We keep getting asked for a powered back support exosuit by people who lift and stoop all day. It should be something soft that you wear over light clothes, and it should take load off the lower back. We'd make each one to order for a single customer, about ten a year. It's a premium product, so fit and trust matter more than cost, but ten suits a year have to pay for anything we set up to make them.

With the help on, I want about 15 N m taken off the back muscles in a 60 degree stoop, for 500 bends in an 8 hour shift on one charge. With the help off, the wearer should be able to lean 70 degrees and feel no more than 25 N of pull on each side. They switch it with a tap or from a phone, and it changes over within a second. It must not let go in the middle of a lift. A flat battery must not leave anyone stuck either, so there has to be a way out by hand. People stumble, so whatever switches the help in and out has to hold 400 N a side.

Take a wearer 1.8 m tall with a chest of 1 m, and let the girth go at least 50 mm wider and 100 mm narrower. The whole suit should stay under 2.5 kg. Nothing on the back may stand more than 35 mm off the vest, because they sit in vans between jobs. It will get sweat and light rain. The cloth needs washing, so the electrics must come out without unpicking a seam. It charges from ordinary USB-C.

## Design

## What 15 N m asks of the bands

A pull down the back lies about 100 mm behind the joints of the spine. Two bands at 100 N each, some 27° off upright, give 200 × cos 27° × 0.10 = 18 N m. That is the working load. The 400 N stumble is the strength case for the lock.

Over the seat, a band leans about 29° and follows a radius of about 125 mm round the hip. Its length grows by 0.125 × cos 29° = 0.109 m per radian of lean:

- At 60° it grows by 114 mm, which the stiff spring must turn into 100 N.
- At 70° it grows by 133 mm, which must run free when the help is off.

## Motors that switch, not lift

| Choice | Taken | Alternative, and why it loses |
|---|---|---|
| Source of the help | Rubber bands, switched in by a clutch | Motors pull the bands. 100 N at 0.115 m/s is 11.5 W a side. The small gear motor used here gives 0.04 N m × 4.7 rad/s = 0.19 W. |
| Lock | Cam on a running strap | Braked spool. 400 N at 10 mm radius needs 4 N m of brake. The cam takes its squeeze from the pull itself. |
| Place of the motors | Chest pockets, with Bowden cables | On the cam's shaft. From cheek to spine there are 32 mm along that shaft; motor and output shaft take 39 mm. |
| Run of the bands | Crossed, shoulder to opposite thigh | Straight down. That puts the rigid clutches near the rounded rear corner of the ribs. Crossed, they sit 56 mm from the spine, on the flat of the back. |

Each member runs from shoulder webbing through a weak elastic, a 50 mm sliding strap, a steel loop and a rubber fan to a seat panel and the opposite thigh sleeve. Open, the strap slides 150 mm and only the weak elastic stretches. Shut, the rubber works.

## Rubber without needle holes

The fan is gum rubber, 1.2 mm thick and 56 mm wide at its neck, spreading to about 190 mm at the seat. I expect 100 N at 115 mm of stretch. A 1 mm doubler lies under the neck. At 100 N the stress is about 100 / (82 × 2.2) = 0.55 MPa at the tab's end, and 100 / (99 × 1.2) = 0.84 MPa where the doubler stops.

A stitch hole would start a tear, so all rubber in the bands is bonded. The weak elastic, 45 × 0.5 mm, is held on both faces, with the stitches on a 6 mm land beyond its end. It should pull 18 N at full travel.

## A cam that grips under load and lets go after it

The lobe has a radius of 9.2 mm, and its centre lies 2.3 mm up the strap from the pivot. It draws itself shut if the teeth grip with more than 2.3 / 9.2 = 0.25. At 400 N the squeeze is about 400 / (0.25 + 0.1) = 1,140 N, where 0.1 is the friction under the strap.

That second friction decides the release. Above about 0.19 the cam would stay wedged when the wearer stands up. So a PTFE pad, 51 × 14 × 1.5 mm, is pressed into the floor under the lobe.

- **Shaft, 4.96 mm:** 590 N a side, 3.6 mm from cam to middle of bush, gives 590 × 3.6 / 12 = 177 MPa, against some 240 MPa yield for annealed 303.
- **Frame floor, 3.5 mm:** each bush pulls up with 570 N at 28.9 mm from the middle, and each half of the webbing presses down at 12.5 mm. Without the strip under the pad, 570 × (28.9 − 12.5) over a section of 58 mm³ gives about 160 MPa, against some 275 MPa yield.
- **Mounting:** four M3 screws take 100 N of shear each. They clamp on spacers against a backing plate, so the canvas does not relax the joint.

## The release drive

A lever on the cam's shaft has a 9 mm arm, so 30° takes 4.7 mm of cord. The drum pulls at 2.7 mm radius and winds that in 100°. The return spring gives under 4 N with the cam open. With half as much again for cable friction, the motor needs 4 × 1.5 × 2.7 = 16 N mm of its rated 40.

To shut, the winch pays out another 40° of slack, so that the strap can draw the cam tighter. The whole 140° takes 0.52 s at 270°/s. The controller finds its zero by winding in until the cam's tail meets a stop pin, so the cable needs no adjuster.

Under 100 N of strap pull, opening the cam takes about 129 × 9.2 − 286 × 2.3 = 530 N mm, plus bush friction. The motor's peak of 140 N mm gives only 467 N mm at the cam. A cord on the longer tail lets the wearer do it by hand, with roughly 30 N plus the cord's friction in its eye.

## Vest and sleeves that stay put

The thigh widens upward, so a sleeve pulled up wedges itself. The silicone liner spreads 100 N over about 0.1 m², or 1 kPa of shear. The lacing pressure that this takes over light clothes is still to be worked out, and slip to be tested. A bought lacing reel tightens each sleeve. Elastic gussets and four cinch straps set the vest's girth, and ladder buckles set the slack of the bands.

## Materials and processes for ten suits

No moulding tool pays back at this number. Cloth is cut flat to the customer's pattern, most metal parts are machined, and covers are printed.

| Pieces | Material | Process and what it asks |
|---|---|---|
| Vest panels, rib band | Coated nylon canvas, 1.5 mm | Cut flat, sewn; butted seams lapped by 20 mm tape |
| Linings | Mesh-faced foam, 3 mm | Cut flat |
| Sleeve covers, seat panels | Polyester twill, 2 mm | Cut flat, sewn |
| Fans, doublers, elastics | Natural rubber | Cut flat, bonded |
| Clutch frames, cams, levers | Aluminium 6061-T6 | Milled; inner corners rounded for the cutter |
| Cam shafts | Stainless steel 303 | Turned, flats milled, ground |
| Bushes | Phosphor bronze | Turned, pressed in |
| Drums, cable stops | Aluminium 6061-T6 | Turned |
| Lever pods | Resin | Printed; 0.2 mm of play on pins |
| Cases and lids | PETG | Printed; threaded inserts for the screws |

Bought parts include the gear motors, cell, reels and guides, zip, buckles, wire loops, connectors and standard fasteners.

## Leads, washing and service

The board and one motor sit in the left pocket, the cell and the other motor in the right. Six leads side by side take 7.7 mm and the Bowden cable 3 mm. They lie in a sewn channel with 11 mm clear, which opens along one edge by hook and loop. The leads cross the back in a groove of the lining, under a flap, so none crosses the zip.

Panels and sleeves are sewn first. Each clutch is built on the bench, with its cord knotted before the pod closes. The clutches are screwed to the rib band, and the cases and cables laid in. The straps are threaded and the last elastic ends bonded at the end.

## Check against the brief

| Target | Verdict |
|---|---|
| 15 N m at 60° | About 18 N m by calculation; rubber stiffness to be tested |
| 500 bends, 8 h | 750 mAh allows 94 mA on average; consumption and rubber life to be tested |
| Free lean of 70°, 25 N a side | Lean met: 150 mm gives about 79°. Pull estimated at 18 N, to be tested |
| Change within 1 s | Winch travel takes 0.52 s; delay of tap and radio to be tested. Missed under full load, where the clutch opens only once the wearer straightens; the wait in the next row extends this to any stoop. Question to the buyer: may the second count from when the wearer is upright? |
| No release in mid-lift | Partly met: at 100 N the motor cannot open the cam, but below roughly 80 N an off command might. So the controller starts winding in only once the accelerometer that feels the tap shows the wearer upright; to be tested, also in squats. A squat with an upright trunk can fool it, so the winch also needs a torque limit at which a loaded cam stalls it |
| Release by hand | Cord fitted, about 30 N plus cord friction at 100 N of strap pull; to be tested |
| Lock holds 400 N | Shaft and frame floor hold by calculation; grip on the webbing and the canvas round the screws to be tested |
| Girth +50 / −100 mm | The straps allow +60 / −120 mm; comfort at the narrow end, where each gusset gathers by 60 of its 90 mm, to be tested |
| Under 2.5 kg | 2.1 kg estimated; to be weighed |
| 35 mm off the back | Met: about 31 mm, at the knot on the raised tail |
| Sweat and light rain | Both cases have gaskets, and the left one a drain; to be tested |
| Electrics out, no seam unpicked | Met, but a bench job: the link leads are unplugged in the left case and drawn through the slots in the rear straps, the pods come off and the release cords are unknotted |
| USB-C | Met, through a slot under the left pocket |
| Cost | Not costed; no moulding tools. Parts, hours and set-up must be priced over ten suits a year before release |

I accept one weak spot:

- A worn fan is bonded in, so we change it, not the wearer.

Four more I don't accept:

- A squat deeper than the strap's travel stretches the rubber even with the help off. Question to the buyer: how deep do the wearers squat? Beyond about 79° at the hip, strap and weak elastic must be longer.
- Switching off with the clutches shut leaves the suit a plain spring. The hand cord frees it only while it is held, so it needs a catch that keeps the cam open.
- The return spring has little fatigue margin, and if it breaks, its cam may not catch in the next bend. Unlimited life is missed: a spring for it must be worked out, which may take a longer pod.
- The strap slot is open to dirt, which can fill the cam's teeth. The 400 N test must also be passed with wet, gritty webbing; if the strap slips, the cam needs coarser teeth with room for the grit.

The model that follows has none of these: the new spring, the catch, the torque limit, coarser teeth. I won't release it before that spring, the catch and the limit are in, the depth of squat is settled, the wait for an upright wearer has passed its test and the gritty strap has held.

design.py (build123d, millimetres) builds the pieces and their assembly, and ends with product, the parts list, where each made piece names the folder of its shop programs. Its other words: bodies: what moves as one, the first standing still; joins: how the copies of a body hold; joints: a tree, each at 0 in the pose drawn; holds_by: the pair that keeps a setting, or hand, or load; stops: copies that meet at the end of a range; couples: gears, screws, belts and cables; springs: their two ends; cables: drawn only; order: each copy with the way it comes from, and how far; show: about six seconds of the product at work; stands: false if it is held, hung or bolted down; mounted: what a wall, door or bench holds; bends: pressed aside as the other moves; yearly: how many are made in a year; spec: the ratings, loads, sizes and flows of such a product; drives: what moves each axis. Part 1 of 3:

FILE: design.py
"""Powered back support exosuit: a vest and two laced thigh sleeves, linked by two crossed elastic members with a motor-released cam clutch each.
x is the wearer's right, y the front, z = 0 the knees of the fitting dummy."""

import math
from bisect import bisect

from build123d import *


RIGHT, LEFT = 1, -1
SIDES = (RIGHT, LEFT)

# Cloth
CANVAS, PADDING, TAPE, HEAVY, FACING = 1.5, 3, 1, 2, 0.5      # coated nylon canvas; foam lining
SEAM_TAPE_W, SEAM_TAPE_T = 20, 0.4
BINDING = 12      # the outer face of the edge tape
WEBBING, WEBBING_T, LIGHT_T = 50, 1.5, 1.2
FOLD_LAND, FOLD_OVERRUN = 3.2, 5      # flat between two folds; how far a fold runs past an edge
EYE_SLOPE, EYE_EASE = 22, 4      # where a strap leaves the bar that it is sewn round

# Vest: planes are (x, y, z, bearing, rise); all depths (y) are those of a wearer of this size
BACK_AT, CHEST_AT, STERNUM_AT = (0, -100, 640, 180, -5), (20, 124, 791, 20, 12), (0, 125.5, 791, 0, 12.7)
FRONT_AT, FLANK_AT, CORNER_AT = (0, 127, 783, 0, -5), (159, -40, 712, 96, -8), (141, -83, 703, 133, -8)
COLLAR_FOLD = ((30, 907), (156, 858), 30, 22)      # from, to, radius, degrees
ARMPIT_FOLD = ((147, 856), (107, 716), 60, 70)
STERNUM_R, CORNER_R = 40, 50
SHOULDER_OUTER = [(162, 37, 888), (208, -50, 980), (216, -104, 925), (161, -111, 764), (118, -104, 690)]
SHOULDER_INNER = [(58, 64, 931), (95, -15, 1012), (105, -71, 1004), (94, -122, 894), (62, -115, 815)]
RIBS_UPPER = [(4, 127, 782), (46, 126, 773), (133, 84, 727), (170, 133, 738), (163, 0, 713), (159, -40, 712)]
RIBS_LOWER = [(6, 116, 660), (96, 115, 650), (155, 54, 613), (143, -35, 597)]
NECKLINE = [(4.5, 102, 893), (24, 98, 898), (42, 85, 912), (58, 66, 931), (75, 23, 966), (87, -20, 981), (94, -57, 968), (92, -88, 932), (80, -111, 865), (62, -115, 815), (45, -112, 775), (3, -105, 700)]
ARMHOLE = [(154, 56, 726), (152, 65, 746), (146, 78, 776), (140, 76, 813), (143, 66, 850), (157, 42, 886), (177, 3, 917), (190, -32, 931), (196, -59, 920), (189, -88, 869), (173, -100, 812), (152, -104, 760), (122, -104, 700)]
NECK_SEAM, ARM_SEAM = 5, 7      # the points of these two on top of the shoulder
ZIP_EDGE, ZIP_TAPE, ZIP_TOP, ZIP_FOOT, ZIP_PITCH = 4.5, 15, 893, 660, 4
RIB_TOP = [(4.5, 127, 783), (60, 116, 764), (115, 100, 743), (147, 75, 731), (160, 35, 722), (161, -10, 714), (156, -55, 707), (134, -90, 702)]
RIB_HEM = [(4.5, 116, 660), (40, 112, 659), (80, 98, 645), (115, 73, 629), (135, 40, 616), (144, 0, 605), (140, -45, 596), (118, -84, 591)]
BAND_TOP, BAND_HEM, STRAP_LAP = 702, 590, 18
GUSSET_FROM = 0.7      # along the rib panel's edges; some 90 mm of elastic lie free under each arm
CINCH_PAD = (0.55, 0.75)      # along a cinch strap: its end sets the girth from 60 mm wider to 120 mm narrower
CINCH_STATIONS = [(5, 125), (80, 108), (140, 62), (156, -10)]
CINCH_HEIGHTS = {"upper": (764, 736, 706, 689, 678), "lower": (701, 673, 645, 630, 619)}
LOOP_WIRE, LOOP_BARS, LOOP_INSIDE, LOOP_R = 3, 11, 51.5, 3.2
POCKET_CORNERS = [(24, 880), (24, 793), (115, 757), (115, 844)]
POCKET_DEPTH, POCKET_FLANGE, POCKET_SLOPE, POCKET_R, POCKET_BINDING = 15, 5, 56, 5, 8
CHARGING_SLOT = (13.5, 9)      # under the left pocket
CHANNEL_FROM_EDGE, CHANNEL_W, WELT_W, CLOSURE_W, WELT_T = 13, 20, 3, 6, 3
CHANNEL_ENDS = (0.125, 0.835)      # along the neckline
LEAD_GROOVE, LEAD_GROOVE_FROM, LEAD_CROSSING, LEAD_FLAP_LAP = (14, 26), 0.785, (72, 686), 6      # off the neckline and along it; width and foot of the band lining's notch

# Elastic members
CLUTCH_X, CLUTCH_Z, STRAP_ANGLE = 56, 638, 25
STRAP_ABOVE, STRAP_BELOW, STRAP_TAIL, TRAVEL = 180, 71, 17, 150
STRAP_EYE = {RIGHT: 0, LEFT: 6.5}      # the left loop lies over the right one
EYE_ROOM, STRAP_LOOP_WIRE = 2.8, 4
STRAP_STOP, STOP_STEP, STITCH_LAND = (16, WEBBING, 4), (6, 15), 6      # no needle goes through rubber: it is bonded on both faces, and the stitches lie on a land beyond its end
ELASTIC_W, ELASTIC_T, ELASTIC_LAP, ELASTIC_TOP = 45, 0.5, 18, (156, -76, 926)      # 18 N at the end of the travel
ELASTIC_BOW, ELASTIC_LANDS = 55, 3      # its radius, and the fold of the shoulder after which it lies on the vest
SHOULDER_WEBBING, SHOULDER_LAYER, SHOULDER_TAIL, PLY_GAP = 38, 3.1, 110, 0.05      # the tail lies back under the keeper
BUCKLE_AT, BUCKLE_BARS, BUCKLE_BAR, BUCKLE_HEIGHT, BUCKLE_ROOF = (120, 910), 17, 4, 10.6, 14
BUCKLE_EDGE_R = 1.3
BUCKLE_EDGE = (-5.4, SHOULDER_LAYER + 2 * LIGHT_T + PLY_GAP + BUCKLE_EDGE_R)      # the holding edge lies on both plies, lower than the bar
KEEPER_AT, KEEPER_W = (147, -26, 953), 18
TAB_ANGLE, TAB_LENGTH = 27, 58
RUBBER_T, FAN_NECK, FAN_START = 1.2, 56, 17      # 100 N at 115 mm of stretch
DOUBLER_T, DOUBLER_R = 1, 66      # under the neck, and 25 mm past the tab
NECK_T = RUBBER_T + DOUBLER_T
FAN_TIP, FAN_CORNER, YOKE_W, YOKE_T = (1.5, 335), (160, -83, 424), 11, 3
FAN_LAYER = {LEFT: 0, RIGHT: RUBBER_T + YOKE_T}      # the fan on the right hip lies over the other
HIP_AT = (0, -102, 563, 180, 7)
HIP_FOLDS = [(40, 260, 17), (4, 85, 40)]      # flat before it, radius, degrees

# Thigh sleeves
THIGH_X, THIGH_Y, THIGH_TWIST = 97, -5, -2
SLEEVE_TOP, SLEEVE_HEM, SLEEVE_TOP_R, SLEEVE_HEM_R = 260, 50, 89, 72.5
FACET = 12      # degrees from fold to fold
LINER_T = 2
SEAM_AT, COVER_AT, HEM_AT, PAD_AT, FLAP_AT, STAY_AT, INNER_GUIDES, OUTER_GUIDES = -84, 216, 204, -24, -12, 72, 12, 60      # bearings
COVER_HALF, STAY_HALF, FLAP_HALF, PAD_HALF, HEM_HALF = 148, 17.5, 29.5, 28, 103      # degrees to each side
WELT_AT, FLAP_HEM_AT, TRIM_HALF = 0, -36, 5.5
INNER_GUIDE_Z, OUTER_GUIDE_Z, DIAL_Z = (220, 90), (222, 155, 88), 155
GUIDE_L, GUIDE_D, GUIDE_BORE, GUIDE_ELBOW, GUIDE_EAR, EAR_T, REEL_FLANGE_L = 56, 5, 2, 4, 5.5, 2, 72
DIAL_D, REEL_D, REEL_H, KNOB_H, LACE_D = 32, 29, 11, 8, 1

# Clutch: u runs across the strap toward the spine, v up the strap, w off the rib band
FRAME_W, FRAME_L, FRAME_H, SLOT_W, FLOOR = 64, 44, 21, 52, 3.5      # the slot takes 50 mm webbing
NOSE_R, HEEL_R, CHEEK_R = 12, 5, 2
FLOOR_GROOVES, FLOOR_GROOVE_L, FLOOR_GROOVE_DEPTH = (-18, 18), 42, 1
SLIP_PAD, SLIP_PAD_R, SLIP_PAD_GRIP = (51, 14, 1.5), 3.5, 0.04      # friction 0.1 under the lobe; over 0.19 the cam would stay wedged after a lift
LIP_V, LIP_L, LIP_REACH, LIP_R, LIP_GAP, LIP_T = -8, 13, 3, 3.5, 2, 2      # they keep the running strap off the teeth
MOUNT_HOLES = [(u, v) for u in (-29, 29) for v in (-12, 12)]
MOUNT_THREAD, MOUNT_DRILL, M3_CLEAR, M2_CLEAR = 6.5, 8.5, 3.4, 2.4
PLATE_W, PLATE_L, PLATE_T, PLATE_R = 67, 39, 1.52, 3
SPACER_D, SPACER_BORE, SPACER_T = 5.5, 3.2, 1.2      # the screws clamp on these, with the canvas squeezed by a fifth
PIVOT_V, PIVOT_W, PIVOT_D, SEAT_D = 5, 14, 5, 7
LEAD_IN = 0.3
BUSH_D, BUSH_L, BUSH_FLANGE, BUSH_FLANGE_T = 7.03, 5.8, 9.5, 0.6
SHAFT_D, SHAFT_L, SHAFT_PROUD, SHAFT_FLAT, FLAT_L = 4.96, 73, 0.8, 2, 7
CAM_W, CAM_OPENS, LOBE_OFFSET, LOBE_R, THROAT_R = 50.6, 30, 2.3, 9.2, 7      # the cam's sizes count from the pivot
CAM_BITES = 12      # a pull on the strap draws the cam so much further shut, and squeezes the webbing to 0.8
CAM_TOP, CAM_CREST, CAM_NOSE, NOSE_LAND, TAIL_END, TAIL_UNDER = 9, 1.5, (14.5, 1.4), 1.2, -26, 5.6
TAIL_BEVEL = (3.4, 1.6)      # the open tail stays 2.2 off the webbing
PIN_D, PIN_HOLE, PIN_PROUD, STOP_PIN_L, DOWEL_L, STOP_ARM = 2, 1.98, 2, 12, 6, 14.5      # ISO 2338; the open tail lands on the stop pin, so far behind the pivot
TOOTH_PITCH, TOOTH_REACH, TOOTH_LAND = 10, 30, 0.2      # pointed teeth, so many degrees to each side: they bite webbing up to 2.4 thick
RECESS_W, RECESS_FROM, RECESS_FLOOR, RECESS_R = 33, 3.5, 4, 2.5
THUMB_W, THUMB_FROM, THUMB_TO, THUMB_DEPTH = 41, -15, -0.5, 0.8
TAIL_GROOVES, TAIL_GROOVE_DEPTH, PULL_HOLES, PULL_CORD_D = (-17.5, -23.8), 0.7, (22.5, -20.6), 1.3
PULL_EYE, PULL_EYE_D, KNOT_D = (-16.8, 6.3), 2, 3      # low in the outer cheek: the cord draws the tail toward the floor, whichever way it is pulled
FERRULE_HOLE, FERRULE_D, FERRULE_L, FERRULE_BORE, FERRULE_FLANGE, FERRULE_FLANGE_T, FERRULE_MOUTH = 2.5, 2.58, 3.7, 1.4, 4, 0.8, 0.2
LEVER_U, LEVER_W, LEVER_HUB_R, LEVER_ARM, LEVER_T, LEVER_END, LEVER_NECK_R = 35.8, 7, 5, 9, 4.4, 12.5, 2.5
LEVER_BACK, LEVER_FACE = -LEVER_HUB_R, LEVER_T - LEVER_HUB_R      # the arm hangs behind the pivot, so that its seat swings along the line of spring and cord
SPRING_D, SPRING_WIRE, SPRING_COILS, SPRING_FREE, SPRING_FITTED, SPRING_SEAT, SEAT_DEPTH = 5, 0.45, 11, 21, 14.8, 5.3, 1.2
SPRING_V, CORD_W = PIVOT_V + LEVER_FACE - SEAT_DEPTH, PIVOT_W - LEVER_ARM
POD_FLANGE, POD_U, POD_WALL, POD_TOP, POD_WAIST, POD_FOOT, POD_R, POD_FLOOR = 2.5, 43, 2.2, 21, -4, -15, 3, 1.1
POD_ROOM, POD_NICHE, POD_ROOF = -3.6, 2.7, 10      # they clear the lever and the knot behind it with the cam 15 degrees past shut, and the bowed spring with the cam open
POD_SCREWS, POD_DOWEL, POD_GRIP, POD_THREAD = [(-12, 15.5), (14.5, 13.5)], (18.5, 12.5), 3.5, 6
POD_PIN_DEPTH, POD_SLOT_L = PIN_PROUD + 0.5, 3.2      # the dowel locates the pod in a round hole, and the stop pin clocks it in a slot that points at the dowel
BOWDEN_D, BOWDEN_SOCKET, BOWDEN_LINER, CORD_D = 3, 3.1, 1.5, 0.8
CABLE_STOP = {"spigot": (3.8, 2.5), "flange": (7.4, 0.8), "neck": (4, 2.4), "collar": (6, 0.8), "sleeve": (4, 6)}      # diameters and lengths, up the strap
CABLE_STOP_V, CABLE_STOP_L = SPRING_V + SPRING_FITTED, sum(length for _, length in CABLE_STOP.values()) - CABLE_STOP["spigot"][1]

# Cases in the chest pockets, as on the left: x runs along the mouth away from the zip, y up
CASE_W, CASE_FOOT, CASE_TOP, CASE_H, CASE_R, CASE_WALL, CASE_FLOOR, CASE_SHEAR = 58, -31, 35, 13.8, 3, 1.6, 1.2, 17      # the top is level with the pocket's mouth
LID_T, LID_LIP, GASKET_T, GASKET_GAP = 2, (26, 2.2), 1, 0.7
LID_Z, RIM_Z = CASE_H - LID_T, CASE_H - LID_T - GASKET_GAP
CASE_SCREWS, BOSS_D, SCREW_SEAT, PRINT_PLAY = [(-15.3, -26.2), (30.5, -26.2), (0, 12)], 7, 9.8, 0.2
MOTOR_W, MOTOR_H, MOTOR_L, GEARBOX_L, ENCODER_L = 12, 10, 29, 9, 5      # N20 face, with a Hall encoder behind
MOTOR_AT, MOTOR_SHAFT, MOTOR_SHAFT_L, MOTOR_FLAT = (-12.5, 23, 6.4), 3, 10, 1
DRUM_D, DRUM_L, DRUM_GAP, DRUM_FLANGE, GROOVE_W, GROOVE_D, DRUM_SCREW, DRUM_ANCHOR = 9.5, 7.5, 2.3, 1.2, 1.3, 4.6, 5, 3.6
KNOT_POCKET_D, KNOT_POCKET_DEPTH, KNOT_POCKET_Z = 2.5, 2.2, 5.2
DRUM_BORE, DRUM_TURNS, DRUM_WRAP = 3.02, 100, 45      # winds in 4.7 mm, which swings the lever through 30 degrees; the wrap is cord to pay out
DRUM_SLACK = DRUM_TURNS * CAM_BITES // CAM_OPENS
CORD_X, CORD_Z = MOTOR_AT[0] - DRUM_GAP - DRUM_FLANGE - GROOVE_W / 2, MOTOR_AT[2] - (GROOVE_D + CORD_D) / 2
END_CAP_D, END_CAP_L, END_CAP_FLOOR, END_CAP_Y, CORD_BOSS = 3.6, 7, 0.5, 30.5, (7, 1.2, 6.3)      # the boss: width, floor under the cap, height
LEAD_X, LEAD_Z, LEAD_NOTCH, GROMMET_LIP, ENCODER_LEAD = -28.8, 9.7, (10, 2.8), 0.8, (13.5, 10)
CORES = {"thermistor": 0.8, "minus": 1.5, "plus": 1.5, "motor 1": 0.8, "encoder": 1.6, "motor 2": 0.8}      # diameters, side by side; the encoder's has four cores
LEADS_W = sum(CORES.values()) + 0.1 * (len(CORES) + 1)
BOARD_Z, BOARD_T, BOARD_PLAY, BOARD_TOP, BOARD_FINGER, BOARD_HOLE = 4.6, 1.6, 0.4, 14.7, (-23.3, 29), 2.2
USB_X, USB_PLUG_W, DUST_PLUG_L, DUST_TAB, BOARD_POST = -6.2, 12.5, 2.4, (6, 3, 1.5), (-28.8, 21.5)      # USB-C
SWITCH_AT, SWITCH_SIZE, SWITCH_KNOB, SWITCH_TRAVEL = (-28.8, 26.9), (6.7, 2.6, 1.4), (1.3, 2.85, 0.8), 1.5      # C&K PCM12
SLIDER_Z, SLIDER_BAR, SLIDER_FORK, THUMB_X, THUMB_STEM, THUMB_PIECE, DRAIN_D = 6.5, (2.2, 1.6), 4.4, 3, 4, (10, 6), 1.5
CELL_SOCKET, MOTOR_SOCKETS = (-19, -1, 0), {RIGHT: (-9, -1, 0), LEFT: (11.5, 9.4, 90)}      # the middle of each mouth, and its turn from facing up
PH_SOCKET, SH_SOCKET, PLUG_PROUD = (7.9, 7.6, 4.8), (8, 4.25, 2.9), 2.2      # JST PH 3-way and SH 6-way
CELL_SIZE, CELL_AT, CELL_PAD = (42, 30, 6), (3, -7.2), (34, 22, 6.4)
CELL_JOINT, FUSE_AT, FUSE_SIZE, LEAD_LOOP = (-26.1, 10.4), (-16.1, -3), (3.4, 12, 0.8), (8.5, -1)
CASE_PATCH, CASE_PATCH_AT, PLUG_GRIP = (30, 14, TAPE), (-8, 26), 0.03

# Fitting dummy: (z, half width, back, front, y of the widest line, fullness behind and in front)
TRUNK_ROWS = [(490.3, 151, -91, 93, -12, 3.6, 2.4), (530, 144, -89, 99, -8, 3.7, 2.4), (570, 140, -90, 104, -6, 3.8, 2.4), (610, 141, -93, 107, -9, 4, 2.3),
              (655, 148, -96, 110, -5, 4.1, 2.3), (700, 155, -99, 113, 1, 4.2, 2.4), (745, 167, -103, 117, -3, 4.2, 2.3), (785, 177, -107, 116, -10, 4, 2),
              (825, 185, -110, 106, -15, 3.6, 1.8), (860, 192, -108, 98, -21, 3.1, 1.8), (890, 195, -102, 87, -24, 2.7, 1.7), (915, 190, -96, 72, -27, 2.2, 1.55),
              (935, 166, -90, 58, -31, 2, 1.65), (955, 126, -84, 48, -30, 2, 1.8), (975, 89, -78, 42, -29, 2.1, 2), (995, 66, -73, 39, -22, 2.1, 2),
              (1020, 59, -68, 42, -14, 2, 2), (1050, 58, -63, 48, -8, 2, 2)]
PELVIS_ROWS = [(290, 125, -84, 40, -13, 2.6, 2.5), (315, 170, -112, 66, -12, 2.7, 2.8), (345, 179, -123, 80, -9, 2.4, 2.8), (380, 178, -123, 86, -8, 2.7, 2.7),
               (415, 173, -120, 88, -8, 3.1, 2.6), (450, 164, -108, 88, -9, 3.4, 2.4), (490, 151, -91, 87, -12, 3.6, 2.2)]
THIGH_ROWS = [(0, 63), (50, 69), (155, 77.3), (260, 85.5), (320, 84), (400, 55)]      # z, radius
HIP_Z, HIP_SOCKET_R, HIP_SOCKET_END = 405, 122, (172, 83)
SHOULDER_AT, ARM_R, ARM_L, ARM_SPREAD = (196, -25, 868), 48, 105, 17


# ---------------------------------------------------------------- how cloth lies
# Cloth is cut flat and lies on the wearer as flats joined by round folds. Layers count outward from the canvas's underside.

def facing(x, y, z, bearing, rise):
    """A plane through a point. Its normal has a bearing from the front toward the right side, and a rise."""
    b, r = math.radians(bearing), math.radians(rise)
    normal = Vector(math.sin(b) * math.cos(r), math.cos(b) * math.cos(r), math.sin(r))
    return Plane((x, y, z), x_dir=Vector(0, 0, 1).cross(normal), z_dir=normal)


def on(plane, x, z):
    """The point of a plane at that width and height."""
    o, n = plane.origin, plane.z_dir
    return Vector(x, o.Y - (n.X * (x - o.X) + n.Z * (z - o.Z)) / n.Y, z)


def across(point, side=LEFT):
    return Vector(side * point.X, point.Y, point.Z)


def square(way):
    """A quarter turn to the left, in the flat."""
    return Vector(-way.Y, way.X)


class Fold:
    """A round fold that begins on the line start-end and runs off to its right. A negative radius is hollow."""

    def __init__(self, normal, start, end, radius, degrees):
        self.normal, self.start, self.end, self.radius, self.degrees = normal, start, end, radius, degrees
        self.axis, self.length = (end - start).normalized(), (end - start).length
        self.ahead, self.width = self.axis.cross(normal), abs(radius) * math.radians(degrees)

    def frame(self, run):
        """Point, direction and normal of the cloth, so far past the start."""
        bent = min(max(run, 0), self.width)
        cos, sin = math.cos(bent / self.radius), math.sin(bent / self.radius)
        normal, ahead = self.normal * cos + self.ahead * sin, self.ahead * cos - self.normal * sin
        return self.start + (normal - self.normal) * self.radius + ahead * (run - bent), ahead, normal

    def beyond(self):
        point, ahead, normal = self.frame(self.width)
        return Plane(point + self.axis * self.length / 2, x_dir=ahead, z_dir=normal)

    def lifted(self, layer):
        return Fold(self.normal, self.start + self.normal * layer, self.end + self.normal * layer, self.radius + layer, self.degrees)

    def reversed(self):
        point, _, normal = self.frame(self.width)
        return Fold(normal, point + self.axis * self.length, point, self.radius, self.degrees)

    def flipped(self):
        return Fold(-self.normal, self.end, self.start, -self.radius, self.degrees)

    def mirrored(self):
        return Fold(across(self.normal), across(self.end), across(self.start), self.radius, self.degrees)


def crease(one, two, radius, *near):
    """The fold from one plane to the next, as long as the points near it."""
    degrees = one.z_dir.get_angle(two.z_dir)
    ahead = (two.z_dir - one.z_dir * one.z_dir.dot(two.z_dir)).normalized()
    axis = one.z_dir.cross(ahead)
    start = one.origin + ahead * ((two.origin - one.origin).dot(two.z_dir) / ahead.dot(two.z_dir) - radius * math.tan(math.radians(degrees / 2)))
    along = [(Vector(p) - start).dot(axis) for p in near]
    return Fold(one.z_dir, start + axis * (min(along) - FOLD_OVERRUN), start + axis * (max(along) + FOLD_OVERRUN), radius, degrees)


def rounded(planes, marks):
    """Folds between planes in a row, each as round as its neighbours allow. marks: where each plane meets the two edges."""
    near = [[(p + q) / 2 for p, q in zip(a, b)] for a, b in zip(marks, marks[1:])]
    sharp = [crease(a, b, 0.01, *ends) for a, b, ends in zip(planes, planes[1:], near)]
    gaps = [min((p - b.start).dot(-b.ahead) for p in (a.start, a.end)) for a, b in zip(sharp, sharp[1:])]
    room = [min(pair) - FOLD_LAND for pair in zip(gaps[:1] + gaps, gaps + gaps[-1:])]
    return [crease(a, b, r / 2 / math.tan(math.radians(f.degrees / 2)), *ends) for a, b, ends, f, r in zip(planes, planes[1:], near, sharp, room)]


def taut(edge, other, outward, count):
    """Planes of cloth that is drawn taut between two edges, and where each touches them."""
    far, k, touches, run = other.positions([i / 300 for i in range(301)]), 0, [], [0]
    for i in range(201):
        point, way = edge @ (i / 200), edge % (i / 200)
        while True:
            normal = way.cross(far[k] - point).normalized()
            normal *= math.copysign(1, normal.dot(touches[-1][2] if touches else outward))
            if k == 300 or max((p - point).dot(normal) for p in far[k + 1:k + 50:8]) <= 0:
                break
            k += 1
        if touches:
            run.append(run[-1] + normal.get_angle(touches[-1][2]) + (point - touches[-1][0]).length / 8)
        touches.append((point, far[k], normal))
    chosen = [touches[bisect(run, run[-1] * i / count) - 1] for i in range(count + 1)]
    return [Plane(p, z_dir=n) for p, _, n in chosen], [t[:2] for t in chosen]


def stretched(first, last, edge, other, count):
    """The folds from the plane first to the plane last, between two Bezier curves that begin and end in them."""
    onto = lambda plane, p: Vector(p) - plane.z_dir * (Vector(p) - plane.origin).dot(plane.z_dir)
    edge, other = (Edge.make_bezier(*(onto(first, p) for p in c[:2]), *c[2:-2], *(onto(last, p) for p in c[-2:])) for c in (edge, other))
    planes, marks = taut(edge, other, first.z_dir, count)
    return rounded([first, *planes[1:-1], last], [*marks[:-1], (edge @ 1, other @ 1)])


def folded(plane, width, steps):
    """Folds square across a strap that runs along the plane's x: (flat before it, radius, degrees) for each."""
    folds = []
    for flat, radius, degrees in steps:
        middle = plane.origin + plane.x_dir * flat
        folds.append(Fold(plane.z_dir, middle - plane.y_dir * width, middle + plane.y_dir * width, radius, degrees))
        plane = folds[-1].beyond()
    return folds


def eye(plane, bar, height, inside, thick, lands, tail):
    """A strap that runs along the plane's x, round a bar at that distance and height, and back to the height lands: its folds, and its length with a tail."""
    ring, sin, cos = inside + thick / 2, math.sin(math.radians(EYE_SLOPE)), math.cos(math.radians(EYE_SLOPE))
    ease = EYE_EASE * (1 - cos)
    way = 0 if abs(height - ring) < 0.01 else math.copysign(1, ring - height)
    lead, back = (way * (ring * cos - height) - ease) / sin, (height + ring * cos - ease - lands - 0.05) / sin
    steps = [(bar - (EYE_EASE + way * ring) * sin - lead * cos, way * EYE_EASE, EYE_SLOPE)] if way else []
    steps += [(lead if way else bar, -ring, 180 + EYE_SLOPE * (1 + way)), (back, EYE_EASE, EYE_SLOPE)]
    return folded(plane, WEBBING, steps), sum(flat + abs(r) * math.radians(d) for flat, r, d in steps) + tail


def lifted(folds, layer):
    return [f.lifted(layer) for f in folds]


def back_along(folds):
    return [f.reversed() for f in folds[::-1]]


class Lay:
    """A plane, whose coordinates are those of the flat pattern, and the rows of folds that lead away from it."""

    def __init__(self, plane, *rows):
        self.plane, self.folds = plane, []
        for row in rows:
            origin, x, y, before = plane.origin, plane.x_dir, plane.y_dir, None
            for fold in row:
                at, way = (Vector(v.dot(x), v.dot(y)) for v in (fold.start - origin, fold.ahead))
                self.folds.append((fold, at, way, before))
                point, ahead, _ = fold.frame(fold.width)
                x, y, past = ahead * way.X - fold.axis * way.Y, ahead * way.Y + fold.axis * way.X, at + way * fold.width
                origin, before = point - x * past.X - y * past.Y, len(self.folds) - 1

    def nearest(self, flat):
        """The number of the fold next to a point of the pattern."""
        def away(k):
            fold, at, way, _ = self.folds[k]
            run, along = (flat - at).dot(way), (flat - at).dot(square(way))
            return math.hypot(max(-run, run - fold.width, 0), max(-along, along - fold.length, 0))
        return min(range(len(self.folds)), key=away)

    def frame(self, flat, layer=0, k=None):
        """Where a point of the pattern lies when worn, with the pattern's x and the normal there."""
        fold, at, way, _ = self.folds[self.nearest(flat) if k is None else k]
        point, ahead, normal = fold.frame((flat - at).dot(way))
        return point + fold.axis * (flat - at).dot(square(way)) + normal * layer, ahead * way.X - fold.axis * way.Y, normal

    def point(self, flat, layer=0):
        return self.frame(flat, layer)[0]

    def place(self, flat, layer):
        """What moves the pattern round that point to where it is worn."""
        point, x, normal = self.frame(flat, layer)
        return Plane(point, x_dir=x, z_dir=normal).location * Pos(-flat)

    def seat(self, flat, layer, way):
        """The plane that touches the cloth there, with its x along a direction of the pattern."""
        point, x, normal = self.frame(flat, layer)
        return Plane(point, x_dir=x * way.X + normal.cross(x) * way.Y, z_dir=normal)

    def spot(self, *point):
        """The point of the pattern under a point in space."""
        def middle(fold):
            d = point - fold.frame(fold.width / 2)[0]
            return (d - fold.axis * min(max(d.dot(fold.axis), 0), fold.length)).length - fold.width / 2

        point = Vector(*point)
        fold, at, way, _ = min(self.folds, key=lambda f: middle(f[0]))
        d, (end, ahead, _) = point - fold.start, fold.frame(fold.width)
        run = d.dot(fold.ahead)
        if run > 0:
            past = (point - end).dot(ahead)
            run = fold.width + past if past > 0 else fold.radius * math.atan2(run / fold.radius, 1 + d.dot(fold.normal) / fold.radius)
        return at + way * run + square(way) * d.dot(fold.axis)

    def curve(self, points):
        return Edge.make_spline([self.spot(p) for p in points])

    def line(self, start, end):
        return Edge.make_line(self.spot(start), self.spot(end))

    def strip(self, k, begin, end):
        _, at, way, _ = self.folds[k]
        along = square(way) * self.folds[k][0].length
        return Face(Wire.make_polygon([at + way * begin, at + way * end, at + way * end + along, at + way * begin + along]))


def drape(piece, pattern, lay, layer, thick, side=RIGHT):
    """Lays a flat pattern on the wearer and gives it its thickness, as extrude does on a plane."""
    whole = pattern.sketch.face()
    blank = Face(whole.outer_wire())
    rim, cells, strips, skin = Compound(blank.edges()), [], [], []
    for k, (fold, at, way, _) in enumerate(lay.folds):
        inside = lambda p: 0 < (p - at).dot(square(way)) < fold.length and 1e-4 < (p - at).dot(way) < fold.width - 1e-4
        parts = 1 + int(fold.width / 25)
        cuts = sorted({*(fold.width * i / parts for i in range(parts + 1)), *((p - at).dot(way) for p in map(Vector, blank.vertices()) if inside(p))})
        for begin, end in zip(cuts, cuts[1:]):
            if end - begin > 1e-5 and (common := blank.intersect(lay.strip(k, begin, end))):
                cells += [(face, k, True) for face in common.faces()]
        if cells and cells[-1][1] == k:
            strips.append(lay.strip(k, 0, fold.width))
    cells += [(face, None, False) for face in (ShapeList([blank - strips]).faces() if strips else [blank])]
    for cell, k, bent in cells:
        free = [e for e in cell.edges() if rim.distance_to(e @ 0.5) < 1e-6]
        if bent:
            fold, at, way, _ = lay.folds[k]
            rails, count = [], 5 + int(fold.degrees / 12)
            for edge in free:
                points = sorted(edge.positions([i / (count - 1) for i in range(count)]), key=lambda p: round((p - at).dot(way), 5))
                pair = [Edge.make_spline([lay.frame(p, h, k)[0] for p in points], parameters=list(range(count))) for h in (layer, layer + thick)]
                skin.append(Face.make_surface_from_curves(*pair))
                if (points[-1] - points[0]).dot(way) > 1e-5:
                    rails.append(pair)
            skin += [Face.make_surface_from_curves(a, b) for a, b in zip(*rails)]
        else:
            flat = next((e @ 0.5 for e in cell.edges() if e not in free), cell.center())
            place = lay.place(flat, layer)
            skin += [cell.moved(place), cell.moved(place * Pos(0, 0, thick)), *(Face.extrude(e.moved(place), Plane(place).z_dir * thick) for e in free)]
    solid = Solid(Shell(skin))
    for hole in map(Face, whole.inner_wires()):
        solid -= Solid.extrude(hole, (0, 0, thick + 4)).moved(lay.place(hole.center(), layer - 2))
    add(solid if side == RIGHT else solid.mirror(Plane.YZ), clean=False)
    piece.part.cloth = (whole, lay, layer, thick, side)


def beside(curve, offset, begin=0, end=1):
    """Points of the pattern that run at a distance to the left of a curve."""
    return [curve @ t + square(curve % t) * offset for t in (begin + (end - begin) * i / 24 for i in range(25))]


def tape(curve, near, far, begin=0, end=1):
    """The face between two offsets of a curve."""
    return panel(beside(curve, near, begin, end), beside(curve, far, end, begin))


def panel(*sides):
    """A face from its sides in turn: each is a point, or points that a smooth edge runs through. Straight edges join them."""
    sides, edges = [s if isinstance(s, list) else [s] for s in sides], []
    for one, two in zip(sides, sides[1:] + sides[:1]):
        if len(one) > 1:
            edges.append(Edge.make_spline(one))
        if (two[0] - one[-1]).length > 1e-6:
            edges.append(Edge.make_line(one[-1], two[0]))
    face = Face(Wire(edges))
    return face if face.normal_at().Z > 0 else -face


def webbing(start, end, width):
    half = square((end - start).normalized()) * width / 2
    return panel(start - half, end - half, end + half, start + half)


# ---------------------------------------------------------------- the vest, the hips and the thighs as worn
BACK, CHEST, STERNUM, FRONT, FLANK, CORNER, HIP_PLANE = (facing(*p) for p in (BACK_AT, CHEST_AT, STERNUM_AT, FRONT_AT, FLANK_AT, CORNER_AT, HIP_AT))
COLLAR_BEND, ARMPIT_BEND = (Fold(CHEST.z_dir, on(CHEST, *a), on(CHEST, *b), r, d) for a, b, r, d in (COLLAR_FOLD, ARMPIT_FOLD))
COLLAR = COLLAR_BEND.beyond()
SHOULDER = stretched(COLLAR, BACK, SHOULDER_OUTER, SHOULDER_INNER, 14)
VEST = Lay(CHEST, [crease(CHEST, STERNUM, STERNUM_R, NECKLINE[1], Vector(RIB_TOP[0]) - Vector(0, 0, 10))], [ARMPIT_BEND], [COLLAR_BEND, *SHOULDER])
NECK, ARM = VEST.curve(NECKLINE), VEST.curve(ARMHOLE)
NECK_TOP, ARM_TOP = NECK.param_at_point(VEST.spot(NECKLINE[NECK_SEAM])), ARM.param_at_point(VEST.spot(ARMHOLE[ARM_SEAM]))

RIB_FOLDS = [Fold(f.normal, f.start - f.axis * 14, f.end + f.axis * 14, f.radius, f.degrees) for f in stretched(FRONT, FLANK, RIBS_UPPER, RIBS_LOWER, 11)]
CORNER_ENDS = [(140, -85, BAND_TOP + 8), (125, -80, BAND_HEM - 5)]
RIB_FOLDS.append(crease(FLANK, CORNER, CORNER_R, *CORNER_ENDS))
BAND_FOLD = crease(BACK, CORNER, CORNER_R, *CORNER_ENDS)
RIBS = Lay(FRONT, [*RIB_FOLDS, BAND_FOLD.reversed()])
BAND = Lay(BACK, [BAND_FOLD], [BAND_FOLD.mirrored()])
ZIP = Lay(FRONT, [crease(FRONT, STERNUM, 30, (-ZIP_TAPE, 127, 783), (ZIP_TAPE, 127, 783))])
HIP = Lay(HIP_PLANE, folded(HIP_PLANE, 260, HIP_FOLDS))

TAPER = math.degrees(math.atan((SLEEVE_TOP_R - SLEEVE_HEM_R) / (SLEEVE_TOP - SLEEVE_HEM)))


def thigh_point(bearing, z, layer=0):
    radius = SLEEVE_HEM_R + (z - SLEEVE_HEM) * math.tan(math.radians(TAPER)) + layer
    return Vector(radius * math.sin(math.radians(bearing)), radius * math.cos(math.radians(bearing)), z)


def thigh_plane(bearing, z=SLEEVE_TOP):
    return facing(*thigh_point(bearing, z), bearing, -TAPER)


def round_thigh(way):
    bearings = range(0, way * 181, way * FACET)
    return rounded([thigh_plane(b) for b in bearings], [(thigh_point(b, SLEEVE_TOP), thigh_point(b, SLEEVE_HEM)) for b in bearings])


THIGH = Lay(thigh_plane(0), round_thigh(1), round_thigh(-1))


def on_thigh(side, bearing):
    """The place of a sleeve's piece whose middle is at that bearing."""
    return Pos(side * THIGH_X, THIGH_Y, 0) * Rot(0, 0, -side * (bearing + THIGH_TWIST))


def heading(plane, degrees):
    """The direction on a plane of the back that leans so far to the right of upright."""
    return (plane.y_dir * math.cos(math.radians(degrees)) + plane.x_dir * math.sin(math.radians(degrees))).normalized()


def for_side(plane, side):
    """A plane of the right side, or its mirror image with the same x and z."""
    return Plane(across(plane.origin, side), x_dir=across(plane.x_dir, side), z_dir=across(plane.z_dir, side))


def clutch_plane(side):
    """On the rib band, under a clutch's middle: y runs up the strap."""
    up = heading(BACK, side * STRAP_ANGLE)
    return Plane(on(BACK, side * CLUTCH_X, CLUTCH_Z) + BACK.z_dir * 2 * CANVAS, x_dir=up.cross(BACK.z_dir), z_dir=BACK.z_dir)


def loop_between(one, two, width):
    """The place of a wire loop whose bars lie at two points."""
    way = (two - one).normalized()
    return Plane((one + two) / 2, x_dir=way, z_dir=way.cross(width)).location


def next_bar(bar, way, plane):
    """Where a loop's second bar meets a plane, if the loop leaves the first one that way."""
    drop = (bar - plane.origin).dot(plane.z_dir)
    way = (way - plane.z_dir * way.dot(plane.z_dir)).normalized()
    return bar - plane.z_dir * drop + way * math.sqrt(LOOP_BARS ** 2 - drop ** 2)


# The sliding strap, its loop and its tab
STRAP_PLANE = Plane(clutch_plane(RIGHT).offset(FLOOR + WEBBING_T / 2).origin, x_dir=-clutch_plane(RIGHT).y_dir, z_dir=BACK.z_dir)
STRAP_TOP = [STRAP_PLANE.from_local_coords((-STRAP_ABOVE, y, 0)) for y in (WEBBING / 2, -WEBBING / 2)]
ELASTIC_END = VEST.spot(ELASTIC_TOP)
ELASTIC_WAY = (ELASTIC_END - VEST.spot(sum(STRAP_TOP, Vector()) / 2)).normalized()

# The weak elastic leaves the straight strap in one wide bow, and lands on the shoulder
BLADE = lifted(back_along(SHOULDER), SHOULDER_LAYER + LIGHT_T)[ELASTIC_LANDS:]
ELASTIC_PLANE = STRAP_PLANE.offset(WEBBING_T / 2)
ELASTIC = Lay(ELASTIC_PLANE, [crease(ELASTIC_PLANE, BLADE[0].beyond(), ELASTIC_BOW, *STRAP_TOP, BLADE[0].start, BLADE[0].end), *BLADE[1:]])
ELASTIC_ENDS = Vector(STRAP_STOP[0] - STITCH_LAND - STRAP_ABOVE, 0), ELASTIC.spot(VEST.point(ELASTIC_END + ELASTIC_WAY * ELASTIC_LAP, SHOULDER_LAYER + LIGHT_T))


def strap_bar(side):
    return across(STRAP_PLANE.from_local_coords((STRAP_BELOW, 0, STRAP_EYE[side])), side)


TAB_EYE = EYE_ROOM - NECK_T / 2      # the two tabs lie flat side to flat side


def tab_plane(side):
    """In the middle of rubber and doubler, at the loop's lower bar: x runs up the strap of that side, z toward the bar."""
    level = HIP_PLANE.offset(FAN_LAYER[-side] + RUBBER_T - NECK_T / 2 - side * TAB_EYE)
    bar = next_bar(strap_bar(side), -heading(BACK, side * (STRAP_ANGLE + TAB_ANGLE) / 2), level)
    return Plane(bar + level.z_dir * side * TAB_EYE, x_dir=heading(HIP_PLANE, side * TAB_ANGLE), z_dir=level.z_dir * -side)


def strap_loop_place(side):
    return loop_between(tab_plane(side).offset(TAB_EYE).origin, strap_bar(side), tab_plane(side).y_dir + for_side(STRAP_PLANE, side).y_dir * side)


# The buckle stands on the collar, square to the first fold of the shoulder; x runs down toward the chest
BUCKLE_PLANE = Plane(on(COLLAR, *BUCKLE_AT), x_dir=-SHOULDER[0].ahead, z_dir=COLLAR.z_dir)

# The seam between a fan and its seat panel, and the seat panel that is drawn from it to the sleeve
SEAM = HIP.line(on(HIP_PLANE, *FAN_TIP), FAN_CORNER)


def seat_lay():
    seam = Edge.make_spline([HIP.point(SEAM @ (i / 12), RUBBER_T) for i in range(13)])
    inner = Edge.make_bezier((-22, -40, 315), seam @ 0 - seam % 0 * 30, seam @ 0)
    outer = Edge.make_bezier(seam @ 1, seam @ 1 + seam % 1 * 45, (182, 40, 455))
    rim = Edge.make_three_point_arc(*(SEAT_RIM(b) for b in (256, 170, 80)))
    planes, marks = taut(rim, Wire([inner, seam, outer]), Vector(-1, 0, 0), 13)
    return Lay(planes[0], rounded(planes, marks))


SEAT_RIM = lambda bearing: thigh_point(bearing, SLEEVE_TOP) + Vector(THIGH_X, THIGH_Y)
SEAT = seat_lay()


def cinch_bar(level):
    """On the vest's rear corner, under the front bar of a side loop: x runs toward the spine."""
    fold = RIB_FOLDS[-1]
    point, ahead, normal = fold.frame(fold.width + FOLD_LAND)
    return Plane(point + fold.axis * (CINCH_HEIGHTS[level][-1] - point.Z) / fold.axis.Z, x_dir=ahead, z_dir=normal)


def cinch_edges(level):
    """The upper and the lower edge of a cinch strap, from the zip to its loop, in the rib panel's pattern."""
    bar, slopes = cinch_bar(level), (27, 26.5, 26, 25.3)
    ends = [RIBS.spot(bar.from_local_coords((0, y, 0))) for y in (WEBBING / 2, -WEBBING / 2)]
    ends.sort(key=lambda p: -RIBS.point(p).Z)
    runs = [[RIBS.spot(x, y, z + up * half) for (x, y), z, half in zip(CINCH_STATIONS, CINCH_HEIGHTS[level], slopes)] + [end] for up, end in zip((1, -1), ends)]
    return [Edge.make_spline(run, [(run[1] - run[0]).normalized(), RIBS.folds[-2][2]]) for run in runs]


def side_tab_plane(level):
    """On the rib band, under the rear bar of a side loop: x runs toward the loop."""
    point, _, normal = BAND_FOLD.lifted(2 * CANVAS).frame((CORNER_R + 2 * CANVAS) * math.radians(BAND_FOLD.degrees - 19))
    ahead, lift = normal.cross(cinch_bar(level).y_dir), normal * (LIGHT_T + LOOP_WIRE / 2)
    return Plane(next_bar(side_bar(level), -ahead, Plane(point + lift, z_dir=normal)) - lift, x_dir=ahead, z_dir=normal)


def side_bar(level):
    return cinch_bar(level).offset(CANVAS + LIGHT_T + LOOP_WIRE / 2).origin


def side_loop_place(level, side):
    tab = side_tab_plane(level)
    return loop_between(across(tab.offset(LIGHT_T + LOOP_WIRE / 2).origin, side), across(side_bar(level), side), across(tab.y_dir - cinch_bar(level).y_dir, side))


def pocket_lay():
    """The pocket's face stands off the chest; from three of its edges a ramp leads down to a sewn flange. Gives the lay, the outline and that of its binding."""
    slope, face = math.radians(POCKET_SLOPE), CHEST.offset(CANVAS + POCKET_DEPTH + TAPE / 2)
    bend, ramp = POCKET_R * slope, (POCKET_DEPTH - 2 * POCKET_R * (1 - math.cos(slope))) / math.sin(slope)
    reach = [0, POCKET_R * math.sin(slope), POCKET_R * math.sin(slope) + ramp * math.cos(slope), 2 * POCKET_R * math.sin(slope) + ramp * math.cos(slope)]
    runs, reach = [0, bend, bend + ramp, 2 * bend + ramp, 2 * bend + ramp + POCKET_FLANGE], reach + [reach[-1] + POCKET_FLANGE]
    rim = [Vector(*tuple(CHEST.to_local_coords(on(CHEST, *c)))[:2]) for c in POCKET_CORNERS][::-1]
    ways = [(b - a).normalized() for a, b in zip(rim, rim[1:] + rim[:1])]

    def corner(k, outward):
        inset = [reach[-1] - outward if j % 4 < 3 else 0 for j in (k - 1, k)]
        a, b = ways[k - 1], ways[k % 4]
        return rim[k % 4] + (b * inset[0] - a * inset[1]) / a.cross(b).Z

    rows, outline = [], []
    for k in range(3):
        way, out, start = ways[k], -square(ways[k]), corner(k, 0)
        ends = [[(corner(j, r if i > 1 else 0) - start).dot(way) + gap * (0 < j < 3) for i, r in enumerate(reach)] for j, gap in ((k, 0.6), (k + 1, -0.6))]
        if k != 1:
            ends[k // 2] = [(corner(k // 2 * 3, r) - start).dot(way) for r in reach]
        outline += [start + way * a + out * r for a, r in zip(ends[0], runs)] + [start + way * a + out * r for a, r in zip(ends[1], runs)][::-1]
        spans = [(min(ends[0][i:i + 2]) - 0.3, max(ends[1][i:i + 2]) + 0.3) for i in (0, 2)]
        first = Fold(face.z_dir, *(face.from_local_coords(start + way * a) for a in spans[0]), POCKET_R, POCKET_SLOPE)
        point, _, normal = first.frame(bend + ramp)
        rows.append([first, Fold(normal, *(point + first.axis * (a - spans[0][0]) for a in spans[1]), -POCKET_R, POCKET_SLOPE)])
    inner, outer = ([corner(k, reach[-2] + run) - Vector(0, BINDING) * (k % 3 == 0) for k in range(4)] for run in (0, POCKET_BINDING))
    return Lay(face, *rows), outline, outer + inner[::-1]


POCKET, POCKET_OUTLINE, POCKET_RIM = pocket_lay()


# ---------------------------------------------------------------- vest
def chest_foot(edge):
    """The chest's seam with the rib panel, from the armhole to the zip."""
    return [[VEST.spot(ARMHOLE[0]), *(VEST.spot(p) for p in RIB_TOP[3:0:-1]), VEST.spot(edge, *RIB_TOP[0][1:])]]


def make_chest_panel(side):
    with BuildPart() as piece:
        with BuildSketch() as pattern:
            add(panel(beside(NECK, 0, 0, NECK_TOP), beside(ARM, 0, ARM_TOP, 0), *chest_foot(ZIP_EDGE)))
        drape(piece, pattern, VEST, 0, CANVAS, side)
    return piece.part


def wire_slot():
    """Where the link leads pass from the channel to under the canvas."""
    middle = beside(NECK, CHANNEL_FROM_EDGE + WELT_W + 4, CHANNEL_ENDS[1] - 0.045, CHANNEL_ENDS[1] - 0.005)
    return webbing(middle[0], middle[-1], 8)


def make_rear_strap(side):
    with BuildPart() as piece:
        with BuildSketch() as pattern:
            lap = [VEST.spot(on(BACK, x, BAND_TOP - STRAP_LAP)) for x in (NECKLINE[-1][0], ARMHOLE[-1][0] - STRAP_LAP)]
            add(panel(beside(NECK, 0, NECK_TOP, 1), *lap, beside(ARM, 0, 1, ARM_TOP)))
            add(wire_slot(), mode=Mode.SUBTRACT)
        drape(piece, pattern, VEST, 0, CANVAS, side)
    return piece.part


def make_shoulder_lining(side):
    with BuildPart() as piece:      # one pad under chest and rear strap
        with BuildSketch() as pattern:
            add(panel(beside(NECK, 0.5, 0.02, 0.99), beside(ARM, -0.5, 0.99, 0.02), *(VEST.spot(x, y, z + 3) for x, y, z in (RIB_TOP[2], (ZIP_TAPE + 1, *RIB_TOP[0][1:])))))
            add(tape(NECK, *LEAD_GROOVE, LEAD_GROOVE_FROM), mode=Mode.SUBTRACT)
        drape(piece, pattern, VEST, -PADDING, PADDING, side)
    return piece.part


def make_neck_binding(side):
    with BuildPart() as piece:
        with BuildSketch() as pattern:
            add(panel(beside(NECK, 0, 0, 0.992), beside(NECK, BINDING, 0.978, 0.004)))
        drape(piece, pattern, VEST, CANVAS, TAPE, side)
    return piece.part


def make_arm_binding(side):
    with BuildPart() as piece:
        with BuildSketch() as pattern:
            add(panel(beside(ARM, 0, 0.02, 0.992), beside(ARM, -BINDING, 1, 0.035)))
        drape(piece, pattern, VEST, CANVAS, TAPE, side)
    return piece.part


def make_zip_binding(side):
    with BuildPart() as piece:
        with BuildSketch() as pattern:
            add(panel(*(VEST.spot(on(STERNUM, x, z)) for x, z in ((ZIP_EDGE, 792), (ZIP_EDGE + BINDING, 792), (ZIP_EDGE + BINDING, ZIP_TOP - 11), (ZIP_EDGE, ZIP_TOP - 12.5)))))
        drape(piece, pattern, VEST, CANVAS, TAPE, side)
    return piece.part


def make_channel_welt(side, outer):
    with BuildPart() as piece:      # the channel's rolled edge; the outer one is hook and loop, so that the cover opens along its whole length
        with BuildSketch() as pattern:
            near, far = (CHANNEL_W - CLOSURE_W, CHANNEL_W) if outer else (0, WELT_W)
            add(tape(NECK, CHANNEL_FROM_EDGE + near, CHANNEL_FROM_EDGE + far, *CHANNEL_ENDS))
        drape(piece, pattern, VEST, CANVAS, WELT_T, side)
    return piece.part


def make_channel_cover(side):
    with BuildPart() as piece:
        with BuildSketch() as pattern:
            add(tape(NECK, CHANNEL_FROM_EDGE, CHANNEL_FROM_EDGE + CHANNEL_W, *CHANNEL_ENDS))
        drape(piece, pattern, VEST, CANVAS + WELT_T, TAPE, side)
    return piece.part


def charging_slot():
    """In the ramp at the pocket's foot, in line with the charging socket."""
    fold, at, way, _ = POCKET.folds[2]
    along = (across(in_case(LEFT, USB_X, CASE_FOOT, 0).position) - fold.start).dot(fold.axis)
    top = at + square(way) * along + way * (fold.width + 0.3)
    return webbing(top, top + way * CHARGING_SLOT[1], CHARGING_SLOT[0])


def make_pocket(side):
    with BuildPart() as piece:
        with BuildSketch() as pattern:
            add(panel(*POCKET_OUTLINE))
            if side == LEFT:
                add(charging_slot(), mode=Mode.SUBTRACT)
        drape(piece, pattern, POCKET, -TAPE / 2, TAPE, side)
    return piece.part


def make_pocket_hem(side):
    with BuildPart() as piece:
        with BuildSketch() as pattern:
            mouth = POCKET_OUTLINE[4::-1], POCKET_OUTLINE[:-6:-1]
            top = mouth[0] + mouth[1]
            add(panel(*top, *(p - Vector(0, BINDING) for p in top[::-1])))
        drape(piece, pattern, POCKET, TAPE / 2, FACING, side)
    return piece.part


def make_pocket_binding(side):
    with BuildPart() as piece:
        with BuildSketch() as pattern:
            add(panel(*POCKET_RIM))
        drape(piece, pattern, VEST, CANVAS + TAPE, FACING, side)
    return piece.part


RIB_EDGES = RIBS.curve(RIB_TOP), RIBS.curve(RIB_HEM)


def rib_outline(begin, end, inset=0):
    return panel(beside(RIB_EDGES[0], inset, begin, end), beside(RIB_EDGES[1], -inset, end, begin))


def make_rib_panel(side):
    with BuildPart() as piece:
        with BuildSketch() as pattern:
            add(rib_outline(0, GUSSET_FROM))
        drape(piece, pattern, RIBS, 0, CANVAS, side)
    return piece.part

def make_side_gusset(side):
    with BuildPart() as piece:      # woven elastic from rib panel to rib band, which the cinch straps bridge
        with BuildSketch() as pattern:
            add(rib_outline(GUSSET_FROM, 1))
        drape(piece, pattern, RIBS, 0, CANVAS, side)
    return piece.part


def make_rib_lining(side):
    with BuildPart() as piece:
        with BuildSketch() as pattern:
            add(rib_outline(0.04, GUSSET_FROM, 1))
        drape(piece, pattern, RIBS, -PADDING, PADDING, side)
    return piece.part


def band_outline(top, hem, short=0):
    """The rib band between two heights; it ends where its fold round the rear corner does."""
    fold, at, way, _ = BAND.folds[0]
    sides = []
    for z in (top, hem):
        start, end = (at + way * run + square(way) * (z - fold.frame(run)[0].Z) / fold.axis.Z for run in (0, fold.width - 0.5 - short))
        right = [start, (start + end) / 2, end]
        sides += [[across(p) for p in right[::-1]], right] if z == top else [right[::-1], [across(p) for p in right]]
    return panel(*(p for s in sides for p in s[::2]))


def on_back(point):
    return Vector(*tuple(BACK.to_local_coords(point))[:2])


def clutch_screw_spots():
    return [on_back(clutch_plane(side).from_local_coords((u, v, 0))) for side in SIDES for u, v in MOUNT_HOLES]


def make_rib_band():
    with BuildPart() as piece:
        with BuildSketch() as pattern:
            add(band_outline(BAND_TOP, BAND_HEM))
            with Locations(*clutch_screw_spots()):
                Circle(SPACER_D / 2 + 0.15, mode=Mode.SUBTRACT)
        drape(piece, pattern, BAND, CANVAS, CANVAS)
    return piece.part


def make_band_lining():
    with BuildPart() as piece:      # its holes sink the screw heads, and its notch the link leads
        with BuildSketch() as pattern:
            add(band_outline(BAND_TOP - 1, BAND_HEM + 1))
            with Locations(*clutch_screw_spots()):
                Circle(3.5, mode=Mode.SUBTRACT)
            with Locations(on_back(on(BACK, 0, LEAD_CROSSING[1]))):
                Rectangle(LEAD_CROSSING[0], BAND_TOP - BAND_HEM, align=(Align.CENTER, Align.MIN), mode=Mode.SUBTRACT)
        drape(piece, pattern, BAND, -PADDING, PADDING)
    return piece.part


def make_lead_flap():
    """Toward the wearer, over the linings' groove: sewn along one edge, with hook and loop along the other.
    The link leads are laid in under it when all seams are sewn, and come out for washing"""
    begin, foot, lap = LEAD_GROOVE_FROM - 0.01, LEAD_CROSSING[1] - LEAD_FLAP_LAP, LEAD_FLAP_LAP
    inner, outer = ([on_back(VEST.point(p)) for p in beside(NECK, run, *ends)] for run, ends in ((LEAD_GROOVE[0] - lap, (begin, 0.98)), (LEAD_GROOVE[1] + lap, (0.96, begin))))
    with BuildPart() as flap:
        with BuildSketch():
            add(panel(inner, *(on_back(on(BACK, x, z)) for x, z in ((0, BAND_TOP - 1), (0, foot), (LEAD_CROSSING[0] / 2 + lap, foot))), outer))
            mirror(about=Plane.YZ)
        extrude(amount=FACING, dir=(0, 0, 1))
    return flap.part


def make_band_binding(upper):
    with BuildPart() as piece:
        with BuildSketch() as pattern:
            add(band_outline(*((BAND_TOP, BAND_TOP - BINDING) if upper else (BAND_HEM + BINDING, BAND_HEM)), short=28))
        drape(piece, pattern, BAND, 2 * CANVAS, TAPE)
    return piece.part


def make_cinch_strap(side, level):
    """Sewn on beside the zip, it runs back over the gusset, through its loop and forward again. The hook pad on its end holds anywhere on its own loop face."""
    under, over = CANVAS + LIGHT_T / 2, CANVAS + 1.5 * LIGHT_T + LOOP_WIRE
    plane, forward = cinch_bar(level).offset(under), back_along(RIB_FOLDS)
    rows = lifted(forward, under), folded(plane, WEBBING, [(0, (under - over) / 2, 180)]) + [f.flipped() for f in lifted(forward, over)]
    with BuildPart() as piece:
        with BuildSketch() as pattern:
            upper, lower = ([[Lay(plane, row).spot(RIBS.point(edge @ (end + (1 - end) * i / 12), layer)) for i in range(12)] for row, layer, end in zip(rows, (under, over), (0, CINCH_PAD[0]))] for edge in cinch_edges(level))
            bight = [[Vector(x, math.copysign(WEBBING / 2, runs[0][-1].Y)) for x in (-1, rows[1][0].width + 1)] for runs in (upper, lower)]
            add(panel(upper[0] + bight[0][:1], bight[0][1:] + upper[1][::-1], lower[1] + bight[1][1:], bight[1][:1] + lower[0][::-1]))
        drape(piece, pattern, Lay(plane, *rows), -LIGHT_T / 2, LIGHT_T, side)
    return piece.part


def make_cinch_pad(side, level):
    with BuildPart() as piece:      # a closed pair of hook and loop tapes
        with BuildSketch() as pattern:
            upper, lower = cinch_edges(level)
            add(panel(beside(upper, 1, *CINCH_PAD), beside(lower, -1, *CINCH_PAD[::-1])))
        drape(piece, pattern, RIBS, CANVAS + LIGHT_T, LOOP_WIRE, side)
    return piece.part


def make_loop_tab(width, bar):
    """A short webbing, sewn down round a bar that lies along y, over the origin."""
    plane = Plane((-24, 0, LIGHT_T / 2))
    folds, length = eye(plane, 24, (bar + LIGHT_T) / 2, bar / 2, LIGHT_T, LIGHT_T, 12)
    with BuildPart() as piece:
        with BuildSketch() as pattern:
            Rectangle(length, width, align=(Align.MIN, Align.CENTER))
        drape(piece, pattern, Lay(plane, folds), -LIGHT_T / 2, LIGHT_T)
    return piece.part


# ---------------------------------------------------------------- elastic members
def through_buckle():
    """Under the holding edge, up round the bar, and back under the edge, where the loaded ply presses the tail onto it."""
    reach, rise = -BUCKLE_EDGE[0], BUCKLE_HEIGHT - BUCKLE_EDGE[1]
    bar, tail, loaded = (BUCKLE_BAR + LIGHT_T) / 2, BUCKLE_EDGE_R + LIGHT_T / 2, BUCKLE_EDGE_R + 1.5 * LIGHT_T + PLY_GAP
    span = math.hypot(reach, rise)
    (up, rising), (down, falling) = ((math.degrees(math.atan2(rise, reach) + math.asin(off / span)), math.sqrt(span ** 2 - off ** 2)) for off in (loaded - bar, bar + tail))
    return [(0, -loaded, up), (rising, -bar, 180 + down - up), (falling, tail, down)]


def make_shoulder_webbing(side):
    """From the weak elastic over the shoulder to the ladder buckle, where the wearer sets the slack, and back on itself."""
    under, ply, half, steps = SHOULDER_LAYER + LIGHT_T / 2, LIGHT_T + PLY_GAP, SHOULDER_WEBBING / 2, through_buckle()
    plane = Plane(BUCKLE_PLANE.from_local_coords((BUCKLE_EDGE[0], 0, under)), x_dir=BUCKLE_PLANE.x_dir, z_dir=BUCKLE_PLANE.z_dir)
    shoulder = [crease(COLLAR, SHOULDER[0].beyond(), 40, SHOULDER[0].start, SHOULDER[0].end), *SHOULDER[1:]]
    rows = lifted(shoulder, under), folded(plane, WEBBING, steps) + [f.flipped() for f in lifted(shoulder, under + ply)]
    loaded, tail, length = Lay(plane, rows[0]), Lay(plane, rows[1]), sum(flat + abs(r) * math.radians(d) for flat, r, d in steps)
    end, ahead = (loaded.spot(VEST.point(ELASTIC_END + ELASTIC_WAY * d, under)) for d in (0, 5))
    run = Edge.make_spline([end, Vector(-5, 0)], [(ahead - end).normalized(), (1, 0)])
    with BuildPart() as piece:
        with BuildSketch() as pattern:
            left, right = ([Vector(length + 5, y), *(tail.spot(loaded.point(p, ply)) for p in beside(run, y, 0.9, 1 - (SHOULDER_TAIL - 5) / run.length)[::3])] for y in (half, -half))
            add(panel(beside(run, half), left, right[::-1], beside(run, -half, 1, 0)))
        drape(piece, pattern, Lay(plane, *rows), -LIGHT_T / 2, LIGHT_T, side)
    return piece.part


def make_keeper():
    """Bridges the shoulder webbing and its tail."""
    rise, slope, radius = SHOULDER_LAYER + 2 * LIGHT_T + 1.5 - CANVAS, 55, 3
    ramp = (rise - 2 * radius * (1 - math.cos(math.radians(slope)))) / math.sin(math.radians(slope))
    steps = [(SHOULDER_WEBBING / 2 - 1, radius, slope), (ramp, -radius, slope)]
    top = [Plane((0, 0, rise + TAPE / 2), x_dir=(x, 0, 0), z_dir=(0, 0, 1)) for x in (1, -1)]
    with BuildPart() as piece:
        with BuildSketch() as pattern:
            Rectangle(2 * (steps[0][0] + 2 * radius * math.radians(slope) + ramp + 4), KEEPER_W)
        drape(piece, pattern, Lay(top[0], *(folded(p, KEEPER_W, steps) for p in top)), -TAPE / 2, TAPE)
    return piece.part


def make_weak_elastic(side):
    with BuildPart() as piece:
        with BuildSketch() as pattern:
            add(webbing(*ELASTIC_ENDS, ELASTIC_W))
        drape(piece, pattern, ELASTIC, 0, ELASTIC_T, side)
    return piece.part


def make_elastic_facing(side):
    with BuildPart() as piece:      # bonded over the elastic's upper end, and stitched to the shoulder webbing beyond it
        with BuildSketch() as pattern:
            way = (ELASTIC_ENDS[1] - ELASTIC_ENDS[0]).normalized()
            add(webbing(ELASTIC_ENDS[1] - way * ELASTIC_LAP, ELASTIC_ENDS[1] + way * STITCH_LAND, ELASTIC_W))
        drape(piece, pattern, ELASTIC, ELASTIC_T, FACING, side)
    return piece.part


def make_strap_stop():
    """Bonded over the elastic's lower end, and bar-tacked down onto the strap below it. It stands 5.5 off the floor, and cannot pass the open cam's 2.5."""
    (length, width, thick), (radius, slope) = STRAP_STOP, STOP_STEP
    ramp = (ELASTIC_T - 2 * radius * (1 - math.cos(math.radians(slope)))) / math.sin(math.radians(slope))
    over_elastic = Plane.XY.offset(ELASTIC_T + thick / 2)
    with BuildPart() as stop:
        with BuildSketch() as pattern:
            Rectangle(length, width, align=(Align.MIN, Align.CENTER))
        drape(stop, pattern, Lay(over_elastic, folded(over_elastic, width, [(length - STITCH_LAND, radius, slope), (ramp, -radius, slope)])), -thick / 2, thick)
    return stop.part
